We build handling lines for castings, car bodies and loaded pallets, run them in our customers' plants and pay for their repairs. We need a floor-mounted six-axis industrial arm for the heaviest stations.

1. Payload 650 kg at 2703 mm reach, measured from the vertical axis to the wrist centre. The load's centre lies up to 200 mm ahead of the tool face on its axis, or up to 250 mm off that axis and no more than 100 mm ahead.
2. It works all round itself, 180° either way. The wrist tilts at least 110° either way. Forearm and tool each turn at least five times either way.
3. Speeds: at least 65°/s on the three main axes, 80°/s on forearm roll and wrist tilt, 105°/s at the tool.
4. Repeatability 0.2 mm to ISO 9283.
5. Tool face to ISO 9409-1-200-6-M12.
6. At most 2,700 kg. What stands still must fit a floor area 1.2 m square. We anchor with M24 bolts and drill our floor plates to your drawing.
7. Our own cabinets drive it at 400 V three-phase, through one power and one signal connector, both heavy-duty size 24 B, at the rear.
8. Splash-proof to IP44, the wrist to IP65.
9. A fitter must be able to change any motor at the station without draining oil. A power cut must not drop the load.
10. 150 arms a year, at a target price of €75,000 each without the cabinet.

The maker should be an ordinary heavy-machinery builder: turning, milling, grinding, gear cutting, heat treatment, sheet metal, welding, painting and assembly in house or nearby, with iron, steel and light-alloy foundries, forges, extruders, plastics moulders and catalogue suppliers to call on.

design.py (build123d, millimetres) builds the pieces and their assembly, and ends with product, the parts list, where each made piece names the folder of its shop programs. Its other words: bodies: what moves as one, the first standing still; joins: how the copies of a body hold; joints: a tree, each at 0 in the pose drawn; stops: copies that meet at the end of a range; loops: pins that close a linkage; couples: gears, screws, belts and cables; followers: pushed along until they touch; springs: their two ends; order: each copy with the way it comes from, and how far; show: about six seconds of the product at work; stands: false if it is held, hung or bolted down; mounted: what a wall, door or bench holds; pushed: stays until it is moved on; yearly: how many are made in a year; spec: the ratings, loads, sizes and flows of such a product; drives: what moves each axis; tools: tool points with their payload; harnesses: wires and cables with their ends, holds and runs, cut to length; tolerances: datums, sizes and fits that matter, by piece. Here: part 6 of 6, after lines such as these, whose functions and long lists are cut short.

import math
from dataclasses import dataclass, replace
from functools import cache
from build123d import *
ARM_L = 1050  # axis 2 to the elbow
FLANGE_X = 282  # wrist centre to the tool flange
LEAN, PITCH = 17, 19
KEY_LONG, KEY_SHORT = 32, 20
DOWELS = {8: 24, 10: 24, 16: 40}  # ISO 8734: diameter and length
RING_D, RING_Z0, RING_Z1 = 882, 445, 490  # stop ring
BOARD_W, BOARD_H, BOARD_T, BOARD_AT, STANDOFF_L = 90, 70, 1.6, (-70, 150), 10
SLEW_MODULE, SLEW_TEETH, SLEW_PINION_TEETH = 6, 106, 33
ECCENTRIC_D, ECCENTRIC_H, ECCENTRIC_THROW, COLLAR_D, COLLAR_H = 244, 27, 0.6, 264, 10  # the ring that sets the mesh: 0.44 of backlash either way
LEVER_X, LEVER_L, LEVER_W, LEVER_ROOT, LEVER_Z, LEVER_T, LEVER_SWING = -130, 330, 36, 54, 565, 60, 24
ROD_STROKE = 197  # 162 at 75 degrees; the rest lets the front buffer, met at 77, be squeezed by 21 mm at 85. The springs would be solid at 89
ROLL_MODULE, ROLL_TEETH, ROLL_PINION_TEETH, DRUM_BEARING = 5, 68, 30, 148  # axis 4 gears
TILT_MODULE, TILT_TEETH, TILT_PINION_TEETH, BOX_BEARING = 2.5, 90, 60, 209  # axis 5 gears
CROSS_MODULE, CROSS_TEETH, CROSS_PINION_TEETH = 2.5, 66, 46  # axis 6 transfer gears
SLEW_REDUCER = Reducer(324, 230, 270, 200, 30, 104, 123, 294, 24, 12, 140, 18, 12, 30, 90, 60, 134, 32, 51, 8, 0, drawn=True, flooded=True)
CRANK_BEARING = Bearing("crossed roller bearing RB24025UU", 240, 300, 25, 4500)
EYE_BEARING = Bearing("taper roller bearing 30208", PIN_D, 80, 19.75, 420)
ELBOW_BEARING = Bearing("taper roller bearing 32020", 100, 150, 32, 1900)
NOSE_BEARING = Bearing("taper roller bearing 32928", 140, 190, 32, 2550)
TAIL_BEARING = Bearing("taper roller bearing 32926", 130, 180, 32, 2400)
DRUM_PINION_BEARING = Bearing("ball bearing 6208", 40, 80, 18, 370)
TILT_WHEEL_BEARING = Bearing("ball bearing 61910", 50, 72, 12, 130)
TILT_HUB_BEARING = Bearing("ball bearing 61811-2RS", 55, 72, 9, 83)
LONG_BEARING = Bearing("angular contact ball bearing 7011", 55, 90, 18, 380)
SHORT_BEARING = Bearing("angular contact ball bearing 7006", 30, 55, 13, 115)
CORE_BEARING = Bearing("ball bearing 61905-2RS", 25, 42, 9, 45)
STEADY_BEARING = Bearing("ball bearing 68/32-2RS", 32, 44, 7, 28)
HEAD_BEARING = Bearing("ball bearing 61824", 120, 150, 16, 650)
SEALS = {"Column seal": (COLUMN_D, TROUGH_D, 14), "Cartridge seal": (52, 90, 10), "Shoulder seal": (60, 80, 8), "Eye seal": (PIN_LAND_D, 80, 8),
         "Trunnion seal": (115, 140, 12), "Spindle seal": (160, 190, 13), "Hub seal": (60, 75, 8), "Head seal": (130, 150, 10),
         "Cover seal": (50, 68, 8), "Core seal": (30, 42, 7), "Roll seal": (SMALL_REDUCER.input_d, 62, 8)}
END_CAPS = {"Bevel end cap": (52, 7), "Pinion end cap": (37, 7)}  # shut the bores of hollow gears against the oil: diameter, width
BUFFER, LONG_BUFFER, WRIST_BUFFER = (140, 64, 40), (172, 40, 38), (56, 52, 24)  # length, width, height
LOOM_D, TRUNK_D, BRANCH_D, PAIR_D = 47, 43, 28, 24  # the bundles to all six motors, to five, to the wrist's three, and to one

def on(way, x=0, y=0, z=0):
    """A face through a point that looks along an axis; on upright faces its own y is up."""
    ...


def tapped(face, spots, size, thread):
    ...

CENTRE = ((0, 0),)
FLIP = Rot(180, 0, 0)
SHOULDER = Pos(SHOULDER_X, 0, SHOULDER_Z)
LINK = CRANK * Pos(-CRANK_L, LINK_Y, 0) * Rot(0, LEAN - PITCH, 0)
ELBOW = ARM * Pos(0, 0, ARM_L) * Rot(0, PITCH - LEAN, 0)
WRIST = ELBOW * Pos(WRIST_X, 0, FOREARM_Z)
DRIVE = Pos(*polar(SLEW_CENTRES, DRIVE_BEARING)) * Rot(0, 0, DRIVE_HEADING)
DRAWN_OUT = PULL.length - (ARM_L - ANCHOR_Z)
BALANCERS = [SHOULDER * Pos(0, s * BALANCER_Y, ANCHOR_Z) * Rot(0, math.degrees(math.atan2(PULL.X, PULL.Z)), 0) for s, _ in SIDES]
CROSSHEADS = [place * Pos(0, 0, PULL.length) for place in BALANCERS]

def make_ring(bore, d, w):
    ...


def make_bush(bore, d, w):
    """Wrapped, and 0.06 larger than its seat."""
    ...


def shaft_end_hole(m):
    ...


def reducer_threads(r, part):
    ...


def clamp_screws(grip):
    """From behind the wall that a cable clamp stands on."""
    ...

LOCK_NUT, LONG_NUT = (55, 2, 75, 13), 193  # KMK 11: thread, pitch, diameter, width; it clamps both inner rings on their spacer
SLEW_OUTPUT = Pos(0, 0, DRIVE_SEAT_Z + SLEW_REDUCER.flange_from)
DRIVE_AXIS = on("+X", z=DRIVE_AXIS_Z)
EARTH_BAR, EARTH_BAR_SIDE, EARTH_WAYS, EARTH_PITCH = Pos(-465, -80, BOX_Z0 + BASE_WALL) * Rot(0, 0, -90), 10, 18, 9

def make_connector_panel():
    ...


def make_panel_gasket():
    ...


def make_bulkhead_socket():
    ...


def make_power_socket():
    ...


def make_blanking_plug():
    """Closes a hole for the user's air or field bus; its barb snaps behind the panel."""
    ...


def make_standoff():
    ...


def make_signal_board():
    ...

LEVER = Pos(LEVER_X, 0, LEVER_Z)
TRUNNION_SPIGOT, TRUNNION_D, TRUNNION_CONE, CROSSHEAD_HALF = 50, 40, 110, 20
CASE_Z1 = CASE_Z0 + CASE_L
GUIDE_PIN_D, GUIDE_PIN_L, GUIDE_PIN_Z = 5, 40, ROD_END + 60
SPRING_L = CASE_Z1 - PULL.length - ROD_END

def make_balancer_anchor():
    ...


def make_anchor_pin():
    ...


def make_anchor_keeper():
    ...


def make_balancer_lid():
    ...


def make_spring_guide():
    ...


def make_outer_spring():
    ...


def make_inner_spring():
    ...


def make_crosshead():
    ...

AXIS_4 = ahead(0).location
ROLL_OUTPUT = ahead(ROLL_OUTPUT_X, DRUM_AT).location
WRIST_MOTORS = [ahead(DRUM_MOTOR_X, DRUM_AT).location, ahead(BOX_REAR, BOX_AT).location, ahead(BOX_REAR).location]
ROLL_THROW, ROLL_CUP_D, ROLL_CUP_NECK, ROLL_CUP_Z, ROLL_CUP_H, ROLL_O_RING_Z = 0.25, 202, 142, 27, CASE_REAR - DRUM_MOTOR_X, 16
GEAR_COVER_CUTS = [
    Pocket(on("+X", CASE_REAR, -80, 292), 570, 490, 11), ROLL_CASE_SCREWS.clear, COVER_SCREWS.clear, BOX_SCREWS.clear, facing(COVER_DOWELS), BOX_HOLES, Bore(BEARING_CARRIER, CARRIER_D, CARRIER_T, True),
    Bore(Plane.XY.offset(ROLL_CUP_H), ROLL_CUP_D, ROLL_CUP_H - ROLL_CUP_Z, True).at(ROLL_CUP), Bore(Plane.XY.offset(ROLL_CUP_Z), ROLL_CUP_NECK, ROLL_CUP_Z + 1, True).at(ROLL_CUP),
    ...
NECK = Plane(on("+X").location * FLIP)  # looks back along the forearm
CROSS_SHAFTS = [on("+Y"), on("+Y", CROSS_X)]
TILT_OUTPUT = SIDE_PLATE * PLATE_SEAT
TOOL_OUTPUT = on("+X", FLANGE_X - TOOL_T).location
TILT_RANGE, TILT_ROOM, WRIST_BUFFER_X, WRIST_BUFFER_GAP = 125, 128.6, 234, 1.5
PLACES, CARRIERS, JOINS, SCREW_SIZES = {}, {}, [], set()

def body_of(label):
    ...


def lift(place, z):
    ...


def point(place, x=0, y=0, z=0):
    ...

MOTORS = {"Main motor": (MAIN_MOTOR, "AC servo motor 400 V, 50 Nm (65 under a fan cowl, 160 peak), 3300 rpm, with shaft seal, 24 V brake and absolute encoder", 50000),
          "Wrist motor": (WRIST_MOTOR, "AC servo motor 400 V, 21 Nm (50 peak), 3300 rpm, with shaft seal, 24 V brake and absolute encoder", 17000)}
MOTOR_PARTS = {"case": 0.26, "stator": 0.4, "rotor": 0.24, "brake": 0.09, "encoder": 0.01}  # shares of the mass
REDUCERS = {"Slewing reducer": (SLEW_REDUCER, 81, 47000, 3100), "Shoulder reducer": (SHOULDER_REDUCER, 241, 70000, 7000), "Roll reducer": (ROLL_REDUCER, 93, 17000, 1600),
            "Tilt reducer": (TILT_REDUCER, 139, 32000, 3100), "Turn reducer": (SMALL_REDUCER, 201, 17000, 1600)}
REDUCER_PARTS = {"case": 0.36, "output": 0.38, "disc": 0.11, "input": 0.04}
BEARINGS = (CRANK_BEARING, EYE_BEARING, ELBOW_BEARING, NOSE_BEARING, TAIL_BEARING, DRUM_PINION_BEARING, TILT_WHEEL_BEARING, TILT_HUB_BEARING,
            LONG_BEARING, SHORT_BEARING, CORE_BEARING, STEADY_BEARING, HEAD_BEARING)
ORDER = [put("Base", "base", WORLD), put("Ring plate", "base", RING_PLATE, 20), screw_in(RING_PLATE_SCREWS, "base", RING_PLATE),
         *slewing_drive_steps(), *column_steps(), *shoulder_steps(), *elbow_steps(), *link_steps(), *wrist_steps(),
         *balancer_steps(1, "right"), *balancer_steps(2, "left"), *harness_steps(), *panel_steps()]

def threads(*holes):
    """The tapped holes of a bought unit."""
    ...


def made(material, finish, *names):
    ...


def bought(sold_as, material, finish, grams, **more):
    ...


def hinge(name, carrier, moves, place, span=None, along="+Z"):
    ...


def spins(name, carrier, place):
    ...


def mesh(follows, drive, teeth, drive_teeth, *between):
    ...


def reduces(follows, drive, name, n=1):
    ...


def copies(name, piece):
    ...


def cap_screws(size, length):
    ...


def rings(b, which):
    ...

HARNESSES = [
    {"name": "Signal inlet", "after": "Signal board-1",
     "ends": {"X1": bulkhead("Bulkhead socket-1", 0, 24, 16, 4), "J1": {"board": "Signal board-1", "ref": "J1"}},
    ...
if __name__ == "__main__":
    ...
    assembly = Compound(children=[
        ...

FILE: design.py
        *copies("Spring guide", make_spring_guide()),  # Spring guide
        *copies("Guide pin", make_ring(3, GUIDE_PIN_D + 0.08, GUIDE_PIN_L)),  # Guide pin
        *copies("Inner spring", make_inner_spring()),  # Inner spring
        *copies("Outer spring", make_outer_spring()),  # Outer spring
        *copies("Balancer lid", make_balancer_lid()),  # Balancer lid
        *copies("Crosshead", make_crosshead()),  # Crosshead
        *copies("Bush 40x44x40", make_bush(TRUNNION_D, 44, 2 * CROSSHEAD_HALF)),  # Bush 40x44x40
        *copies("Balancer anchor", make_balancer_anchor()),  # Balancer anchor
        *copies("Anchor pin", make_anchor_pin()),  # Anchor pin
        *copies("Anchor keeper", make_anchor_keeper()),  # Anchor keeper
        *copies("Panel gasket", make_panel_gasket()),  # Panel gasket
        *copies("Connector panel", make_connector_panel()),  # Connector panel
        *copies("Bulkhead socket", make_bulkhead_socket()),  # Bulkhead socket
        *copies("Power socket", make_power_socket()),  # Power socket
        *copies("Blanking plug", make_blanking_plug()),  # Blanking plug
        *copies("Standoff", make_standoff()),  # Standoff
        *copies("Signal board", make_signal_board()),  # Signal board
        *rings(CRANK_BEARING, "outer"),  # Bearing RB24025UU outer
        *rings(CRANK_BEARING, "inner"),  # Bearing RB24025UU inner
        *rings(EYE_BEARING, "outer"),  # Bearing 30208 outer
        *rings(EYE_BEARING, "inner"),  # Bearing 30208 inner
        *rings(ELBOW_BEARING, "outer"),  # Bearing 32020 outer
        *rings(ELBOW_BEARING, "inner"),  # Bearing 32020 inner
        *rings(NOSE_BEARING, "outer"),  # Bearing 32928 outer
        *rings(NOSE_BEARING, "inner"),  # Bearing 32928 inner
        *rings(TAIL_BEARING, "outer"),  # Bearing 32926 outer
        *rings(TAIL_BEARING, "inner"),  # Bearing 32926 inner
        *rings(DRUM_PINION_BEARING, "outer"),  # Bearing 6208 outer
        *rings(DRUM_PINION_BEARING, "inner"),  # Bearing 6208 inner
        *rings(TILT_WHEEL_BEARING, "outer"),  # Bearing 61910 outer
        *rings(TILT_WHEEL_BEARING, "inner"),  # Bearing 61910 inner
        *rings(TILT_HUB_BEARING, "outer"),  # Bearing 61811 outer
        *rings(TILT_HUB_BEARING, "inner"),  # Bearing 61811 inner
        *rings(LONG_BEARING, "outer"),  # Bearing 7011 outer
        *rings(LONG_BEARING, "inner"),  # Bearing 7011 inner
        *rings(SHORT_BEARING, "outer"),  # Bearing 7006 outer
        *rings(SHORT_BEARING, "inner"),  # Bearing 7006 inner
        *rings(CORE_BEARING, "outer"),  # Bearing 61905 outer
        *rings(CORE_BEARING, "inner"),  # Bearing 61905 inner
        *rings(STEADY_BEARING, "outer"),  # Bearing 68-32 outer
        *rings(STEADY_BEARING, "inner"),  # Bearing 68-32 inner
        *rings(HEAD_BEARING, "outer"),  # Bearing 61824 outer
        *rings(HEAD_BEARING, "inner"),  # Bearing 61824 inner
        *cap_screws(3, 5),  # Screw M3x5
        *cap_screws(3, 8),  # Screw M3x8
        *cap_screws(4, 10),  # Screw M4x10
        *cap_screws(5, 12),  # Screw M5x12
        *cap_screws(5, 20),  # Screw M5x20
        *cap_screws(6, 10),  # Screw M6x10
        *cap_screws(6, 12),  # Screw M6x12
        *cap_screws(6, 16),  # Screw M6x16
        *cap_screws(6, 20),  # Screw M6x20
        *cap_screws(6, 30),  # Screw M6x30
        *cap_screws(6, 40),  # Screw M6x40
        *cap_screws(6, 70),  # Screw M6x70
        *cap_screws(8, 16),  # Screw M8x16
        *cap_screws(8, 20),  # Screw M8x20
        *cap_screws(8, 25),  # Screw M8x25
        *cap_screws(8, 30),  # Screw M8x30
        *cap_screws(8, 35),  # Screw M8x35
        *cap_screws(8, 55),  # Screw M8x55
        *cap_screws(8, 70),  # Screw M8x70
        *cap_screws(8, 80),  # Screw M8x80
        *cap_screws(10, 25),  # Screw M10x25
        *cap_screws(10, 30),  # Screw M10x30
        *cap_screws(10, 40),  # Screw M10x40
        *cap_screws(12, 20),  # Screw M12x20
        *cap_screws(12, 25),  # Screw M12x25
        *cap_screws(12, 30),  # Screw M12x30
        *cap_screws(12, 35),  # Screw M12x35
        *cap_screws(12, 45),  # Screw M12x45
        *cap_screws(12, 70),  # Screw M12x70
        *cap_screws(12, 90),  # Screw M12x90
        *cap_screws(12, 100),  # Screw M12x100
        *cap_screws(12, 140),  # Screw M12x140
        *cap_screws(16, 35),  # Screw M16x35
        *cap_screws(16, 40),  # Screw M16x40
        *cap_screws(16, 45),  # Screw M16x45
        *cap_screws(16, 50),  # Screw M16x50
        *cap_screws(16, 60),  # Screw M16x60
        *cap_screws(16, 80),  # Screw M16x80
        *cap_screws(16, 90),  # Screw M16x90
        *cap_screws(16, 120),  # Screw M16x120
        *cap_screws(16, 200),  # Screw M16x200
        *cap_screws(20, 180),  # Screw M20x180
    ])

SILVER, BLACK, STEEL = "#c9cbcd paint", "#242426 paint", "alloy steel 42CrMo4"
product = {
    "name": "Six-axis parallelogram robot, 650 kg at 2703 mm",
    "yearly": 150,
    "pieces": {
        **made("ductile iron", SILVER, "Base", "Bevel housing", "Column", "Lower arm", "Crank", "Elbow housing", "Forearm",
               "Wrist body", "Wrist head", "Side plate", "Balancer foot", "Crosshead"),
        **made("cast iron", SILVER, "Counterweight"),
        **made("aluminium A356", SILVER, "Gear cover", "Wrist cover"),
        **made("aluminium 6063-T6", SILVER, "Balancer case"),
        **made("steel C45", SILVER, "Motor flange", "Trunnion ring", "Drum cap"),
        **made("steel C45", "steel", "Long cartridge", "Short cartridge", "Cross spacer", "Eye spacer", "Balancer piston"),
        **made("steel C45", "chrome", "Balancer rod"),
        **made(STEEL, SILVER, "Rear link", "Spindle", "Trunnion", "Stop lever"),
        **made(STEEL, "steel", "Lever pin", "Link pin", "Pin sleeve", "Anchor pin", "Tilt shaft", "Turn shaft", "Slewing pinion", "Roll wheel", "Roll pinion", "Tilt wheel", "Tilt pinion",
               "Transfer wheel", "Transfer pinion", "Motor bevel", "Sleeve bevel", "Large bevel wheel", "Core bevel", "Cross bevel", "Small bevel wheel"),
        **made(STEEL, "blackened steel", "Tool flange"),
        **made("structural steel S355", SILVER, "Stop bridge", "Balancer anchor", "Balancer lid"),
        **made("mild steel S235", BLACK, "Connector panel", "Arm hatch", "Cable guide", "Cable tab"),
        **made("mild steel S235", "zinc steel", "Pin keeper", "Zero tab", "Trunnion washer", "End washer"),
        **made("mild steel S235", "steel", "Long shim", "Short shim", "Trunnion shim"),
        **made("felt", "grey felt", "Felt ring"),
        **made("spring steel", "blackened steel", "Outer spring", "Inner spring"),
        **made("rubber NBR", "black rubber", "Panel gasket"),
        **made("FR4", "green plastic", "Signal board"),
        **made("steel C45", "steel", "Eccentric ring", "Long spacer", "Clamp ring", "Crank hub"),
        **made(STEEL, "steel", "Tilt coupling", "Turn coupling", "Motor coupling"),
        **made("mild steel S235", "steel", "Crank shim"),
        **made("acetal (POM)", "white plastic", "Balancer liner", "Spring guide"),
        **made("steel C45", "steel", "Eccentric cup"),
        **made("mild steel S235", "zinc steel", "Ring plate", "Anchor keeper"),
        **made(STEEL, "steel", "Wear sleeve"),
        **made("aluminium 6061-T6", "aluminium", "Bearing carrier"),
        **{f"{name} {part}": bought(sold_as, "steel", {"case": BLACK, "stator": "copper", "encoder": "black plastic"}.get(part, "steel"), share * grams,
                                    **({"threads": threads(shaft_end_hole(m))} if part == "rotor" else {}))
           for name, (m, sold_as, grams) in MOTORS.items() for part, share in MOTOR_PARTS.items()},
        **{f"{name} {part}": bought(f"cycloidal reducer with main bearings, {r.d} x {r.length} mm, {ratio}:1, {torque} Nm", "steel", SILVER if part == "case" else "steel", share * grams,
                                    **({"threads": threads(*reducer_threads(r, part))} if reducer_threads(r, part) else {}))
           for name, (r, ratio, grams, torque) in REDUCERS.items() for part, share in REDUCER_PARTS.items()},
        **{f"{name} O-ring": bought(f"O-ring {r.back - 4} x 2", "rubber FKM", "black rubber", r.back / 55) for name, (r, *_) in REDUCERS.items()},
        **{name: bought(f"O-ring {seat - 4} x 2", "rubber FKM", "black rubber", seat / 55)
           for name, seat in (("Spigot O-ring", SLEW_REDUCER.front), ("Eccentric O-ring", ECCENTRIC_D), ("Cup O-ring", ROLL_CUP_NECK))},
        **{name: bought(f"sealing end cap VK {d} x {w}", "rubber NBR", "black rubber", d * d / 120) for name, (d, w) in END_CAPS.items()},
        **{b.ring(which): bought(b.name, "bearing steel 100Cr6", "steel", share * b.grams) for b in BEARINGS for which, share in (("outer", 0.4), ("inner", 0.6))},
        **{name: bought(f"rotary shaft seal {bore} x {d} x {w}", "rubber FKM", "black rubber", d * w / 20) for name, (bore, d, w) in SEALS.items()},
        **{f"Screw M{size}x{length}": {"bought": f"ISO4762 M{size}x{length}"} for size, length in sorted(SCREW_SIZES)},
        **{f"Slewing ring {part}": bought("crossed roller slewing bearing with ground outer gear, module 6, 106 teeth", STEEL, "steel", grams) for part, grams in (("gear", 38000), ("race", 39000))},
        **{f"Key 8x7x{length}": bought(f"parallel key DIN 6885 A 8 x 7 x {length}", "steel C45", "steel", 0.4 * length) for length in (KEY_LONG, KEY_SHORT)},
        **{name: bought("polyurethane buffer {} x {} x {}, with steel sleeves for its screws".format(*size), "TPU", "black rubber", math.prod(size) / 850)
           for name, size in (("Buffer", BUFFER), ("Lever pad", LONG_BUFFER), ("Wrist buffer", WRIST_BUFFER))},
        **{name: bought(f"two-shell block clamp for a {d} mm bundle, with through holes", "PA6", "black plastic", 120) for name, d in (("Trunk clamp", TRUNK_D), ("Elbow clamp", BRANCH_D))},
        "Cable entry": bought(f"split cable entry frame IP54 with gasket, strain relief and a sealing insert for 15 cables, {LOOM_D} mm in all", "PA6", "black plastic", 300),
        "Cable gland": bought(f"split flange gland, 45 degrees, for a {PAIR_D} mm bundle", "PA6", "black plastic", 90),
        "Branch clamp": bought(f"two-shell block clamp for a {BRANCH_D} mm bundle", "PA6", "black plastic", 120, threads=threads(clamp_screws(0).tapped_to(20))),
        "Earth bar": bought(f"earth terminal bar, {EARTH_WAYS} ways to 16 mm2", "brass C360", "brass", 145),
        "Fan cowl": bought("clip-on forced cooling cowl with fan 24 V 12 W for a 190 mm servo motor", "aluminium 5052-H32", BLACK, 3200),
        "Lock nut": bought("bearing lock nut KMK 11, M55 x 2, with locking screw", "steel", "blackened steel", 170,
                           threads=[{"male": False, "d": LOCK_NUT[0], "pitch": LOCK_NUT[1], "from": [0, 0, 0], "to": [0, 0, LOCK_NUT[3]]}]),
        "Guide pin": bought(f"slotted spring pin ISO 8752 {GUIDE_PIN_D} x {GUIDE_PIN_L}", "spring steel", "blackened steel", 4),
        "Circlip 25": bought("circlip DIN 471 25 x 1.2", "spring steel", "blackened steel", 2, flexible=True),
        "Bush 30x34x20": bought("PTFE-lined plain bush 30 x 34 x 20", "phosphor bronze", "bronze", 30),
        "Bush 40x44x40": bought("PTFE-lined plain bush 40 x 44 x 40", "phosphor bronze", "bronze", 80),
        **{f"Dowel {d}x{length}": bought(f"dowel pin ISO 8734 {d} m6 x {length}", "bearing steel 100Cr6", "steel", d * d * length / 162) for d, length in DOWELS.items()},
        **{f"Diamond dowel {d}x{length}": bought(f"diamond locating pin {d} x {length}, hardened, shank m6", "bearing steel 100Cr6", "steel", d * d * length / 210) for d, length in DOWELS.items()},
        "Earth lock washer": bought("serrated lock washer DIN 6798 A 6.4", "spring steel", "zinc steel", 0.4),
        "Spindle shim": bought("shim ring DIN 988 130 x 160 x 1", "steel", "steel", 53),
        "Guide ring": bought("split piston guide ring 96 x 91 x 9.7", "PTFE", "black plastic", 10),
        "Steady ring": bought("rubber mounting ring for a 44 mm bearing in a 50 mm bore", "rubber NBR", "black rubber", 4),
        "Oil plug": bought("taper plug DIN 906 M16 x 1.5, coated with thread sealant", "steel", "zinc steel", 12, threads=[{"male": True, "d": 16, "pitch": 1.5, "from": [0, 0, 0], "to": [0, 0, -10]}]),
        "Breather plug": bought("filler plug M16 x 1.5 with breather and seal", "steel", "zinc steel", 45, threads=[{"male": True, "d": 16, "pitch": 1.5, "from": [0, 0, 0], "to": [0, 0, -12]}]),
        "Bulkhead socket": bought("heavy-duty bulkhead housing 24 B with a 24-pole insert, 16 A", "aluminium A380", "#55575a paint", 330),
        "Power socket": bought("heavy-duty bulkhead housing 24 B with a modular frame: leading earth, 9 x 40 A and 12 x 16 A at 500 V, 17 x 10 A", "aluminium A380", "#55575a paint", 450),
        "Blanking plug": bought("snap-in blanking plug 25 mm", "TPU", "#55575a plastic", 12),
        "Standoff": bought("hexagon standoff M3 x 10, female", "brass C360", "brass", 2, threads=threads(tapped(Plane.XY, CENTRE, 3, 4.2), tapped(on("-Z", z=-STANDOFF_L), CENTRE, 3, 5.8)))},
    "bodies": {body: [label for label in CARRIERS if body_of(label) == body] for body in dict.fromkeys(map(body_of, CARRIERS))},
    "joins": JOINS,
    "joints": [
        hinge("axis 1", "base", "column", Pos(0, 0, RING_Z0), (-180, 180)),
        hinge("axis 2", "column", "lower arm", SHOULDER, (-60 - LEAN, 75 - LEAN), "+Y"),
        hinge("axis 3", "column", "crank", SHOULDER, (10 - 90 - PITCH, 231 - 90 - PITCH), "+Y"),
        hinge("elbow", "lower arm", "elbow", ELBOW, along="+Y"),
        hinge("rear link", "crank", "rear link", LINK, along="+Y"),
        hinge("axis 4", "elbow", "forearm", ELBOW * AXIS_4, (-2700, 2700)),
        hinge("axis 5", "forearm", "head", WRIST, (-TILT_RANGE, TILT_RANGE), "-Y"),
        hinge("axis 6", "head", "flange", WRIST * TOOL_OUTPUT, (-2700, 2700)),
        hinge("stop lever", "column", "stop lever", LEVER, (-LEVER_SWING, LEVER_SWING)),
        *(joint for side, place in zip(("right", "left"), BALANCERS) for joint in (
            hinge(f"{side} balancer", "column", f"{side} balancer", place, along="+Y"),
            {**hinge(f"{side} rods", f"{side} balancer", f"{side} rods", lift(place, CASE_Z1), (-DRAWN_OUT - 1, ROD_STROKE - DRAWN_OUT)), "type": "slide"})),
        spins("slewing pinion", "base", DRIVE * SLEW_OUTPUT), spins("slewing input", "base", DRIVE * SLEW_OUTPUT), spins("rotor 1", "base", DRIVE * DRIVE_AXIS.location),
        spins("rotor 2", "column", SHOULDER * on("+Y").location), spins("rotor 3", "column", SHOULDER * on("+Y").location),
        spins("roll pinion", "elbow", ELBOW * ROLL_OUTPUT), spins("rotor 4", "elbow", ELBOW * WRIST_MOTORS[0]),
        spins("tilt input", "forearm", WRIST * TILT_OUTPUT), spins("tilt shaft", "forearm", WRIST * NECK.location), spins("rotor 5", "elbow", ELBOW * WRIST_MOTORS[1] * FLIP),
        spins("turn input", "head", WRIST * TOOL_OUTPUT), spins("cross shaft 2", "head", WRIST * CROSS_SHAFTS[1].location),
        spins("cross shaft 1", "head", WRIST * CROSS_SHAFTS[0].location), spins("rotor 6", "forearm", WRIST * NECK.location)],
    "loops": [{"between": ["rear link", "elbow"], "at": point(LINK, z=ARM_L), "axis": [0, 1, 0]},
              *({"between": [f"{side} rods", "lower arm"], "at": point(place), "axis": [0, 1, 0]} for side, place in zip(("right", "left"), CROSSHEADS))],

    "couples": [
        mesh("slewing pinion", "axis 1", SLEW_PINION_TEETH, SLEW_TEETH, "Slewing pinion-1", "Slewing ring gear-1"), reduces("slewing input", "slewing pinion", "Slewing reducer"),
        mesh("rotor 1", "slewing input", 1, 1, "Motor bevel-1", "Large bevel wheel-1"),
        reduces("rotor 2", "axis 2", "Shoulder reducer", 2), reduces("rotor 3", "axis 3", "Shoulder reducer"),
        mesh("roll pinion", "axis 4", ROLL_PINION_TEETH, ROLL_TEETH, "Roll pinion-1", "Roll wheel-1"), reduces("rotor 4", "roll pinion", "Roll reducer"),
        reduces("tilt input", "axis 5", "Tilt reducer"), mesh("tilt shaft", "tilt input", 1, 1, "Sleeve bevel-1", "Large bevel wheel-2"),
        mesh("rotor 5", "tilt shaft", TILT_PINION_TEETH, TILT_TEETH, "Tilt pinion-1", "Tilt wheel-1"),
        reduces("turn input", "axis 6", "Turn reducer"), mesh("cross shaft 2", "turn input", 1, 1, "Cross bevel-2", "Small bevel wheel-1"),
        mesh("cross shaft 1", "cross shaft 2", CROSS_TEETH, CROSS_PINION_TEETH, "Transfer wheel-1", "Transfer pinion-1"),
        mesh("rotor 6", "cross shaft 1", 1, 1, "Core bevel-1", "Cross bevel-1")],
    "followers": [{"joint": "stop lever", "between": [f"Lever pad-{n}", "Base-1"], "pushed": True} for n in (1, 2)],
    "stops": [{"joint": "stop lever", "at": s * LEVER_SWING, "between": ["Stop lever-1", "Column-1"]} for s in (-1, 1)],
    "springs": [{"copy": f"{name}-{k + 1}", "from": [f"{side} rods", point(place)], "to": [f"{side} balancer", point(place, z=SPRING_L)]}
                for name in ("Inner spring", "Outer spring") for k, (side, place) in enumerate(zip(("right", "right", "left", "left"), PLACES[name]))],
    # N m: motor x ratio x 0.8 at most. With 650 kg at 200 from the flange, axis 2 holds 14900 less 6270 from the balancers, axis 3 11700,
    # axes 4 and 5 3170 with the head's own weight. The flanges' bolt circles fix the diameters of the reducers of axes 2, 3 and 5, so each is as
    # long as its housing allows. That of axis 5 then works at its rating. Those of axes 2 and 3 hold 49 and 67% of their starting torque, and last
    # 9000 and 3200 hours at a mean 5 rpm if they never leave full load at full reach; the drives' peak stays under what they bear for a moment.
    "drives": [{"joint": f"axis {axis}", "by": [f"{name} stator-{n}", f"{name} rotor-{n}"], "rated": rated, "peak": peak, "speed": speed, "brake": True, **more}
               for axis, name, n, rated, peak, speed, more in (
                   (1, "Main motor", 1, 8000, 20000, 75, {}), (2, "Main motor", 3, 12000, 30000, 75, {}), (3, "Main motor", 2, 12000, 30000, 75, {}),
                   (4, "Wrist motor", 1, 3400, 6500, 90, {}), (5, "Wrist motor", 2, 3400, 6500, 90, {"with": "axis 4"}), (6, "Wrist motor", 3, 1766, 3800, 120, {"with": "axis 4"}))],
    "tools": [{"on": "Tool flange-1", "at": point(WRIST, FLANGE_X), "payload_kg": 650}],
    "tolerances": {"together": [["Side plate", "Wrist head"], ["Stop bridge", "Column"]]},  # the two dowel holes of each pair are reamed through both, and they stay together
    "harnesses": HARNESSES,
    "order": ORDER,
    "show": [
        {"move": {"axis 1": -70, "axis 2": 25, "axis 3": 20, "axis 5": -51}, "seconds": 1.4},
        {"move": {"axis 2": -10, "axis 3": -25, "axis 5": -96, "axis 6": 90}, "seconds": 1.1},
        {"move": {"axis 1": 20, "axis 4": 90, "axis 5": 35, "axis 6": 180}, "seconds": 1.7},
        {"move": {"axis 1": 75, "axis 2": 30, "axis 3": 10, "axis 4": 0, "axis 5": -61}, "seconds": 1.3},
        {"move": {f"axis {n}": 0 for n in range(1, 7)}, "seconds": 1.6}],
    "stands": False,
    "mounted": ["Base-1"],  # six M24 bolts and two pins hold it on the user's floor plate against 36 kN m; they are not drawn
    # 400 V is for the motors; the cabinet also gives 24 V for brakes and fans and 12 V for the encoders. The wrist is IP65
    "spec": {"grams": 2450000, "mates": [["Tool flange-1", "PCD 200"]], "volts": 400, "ip": 44},
}
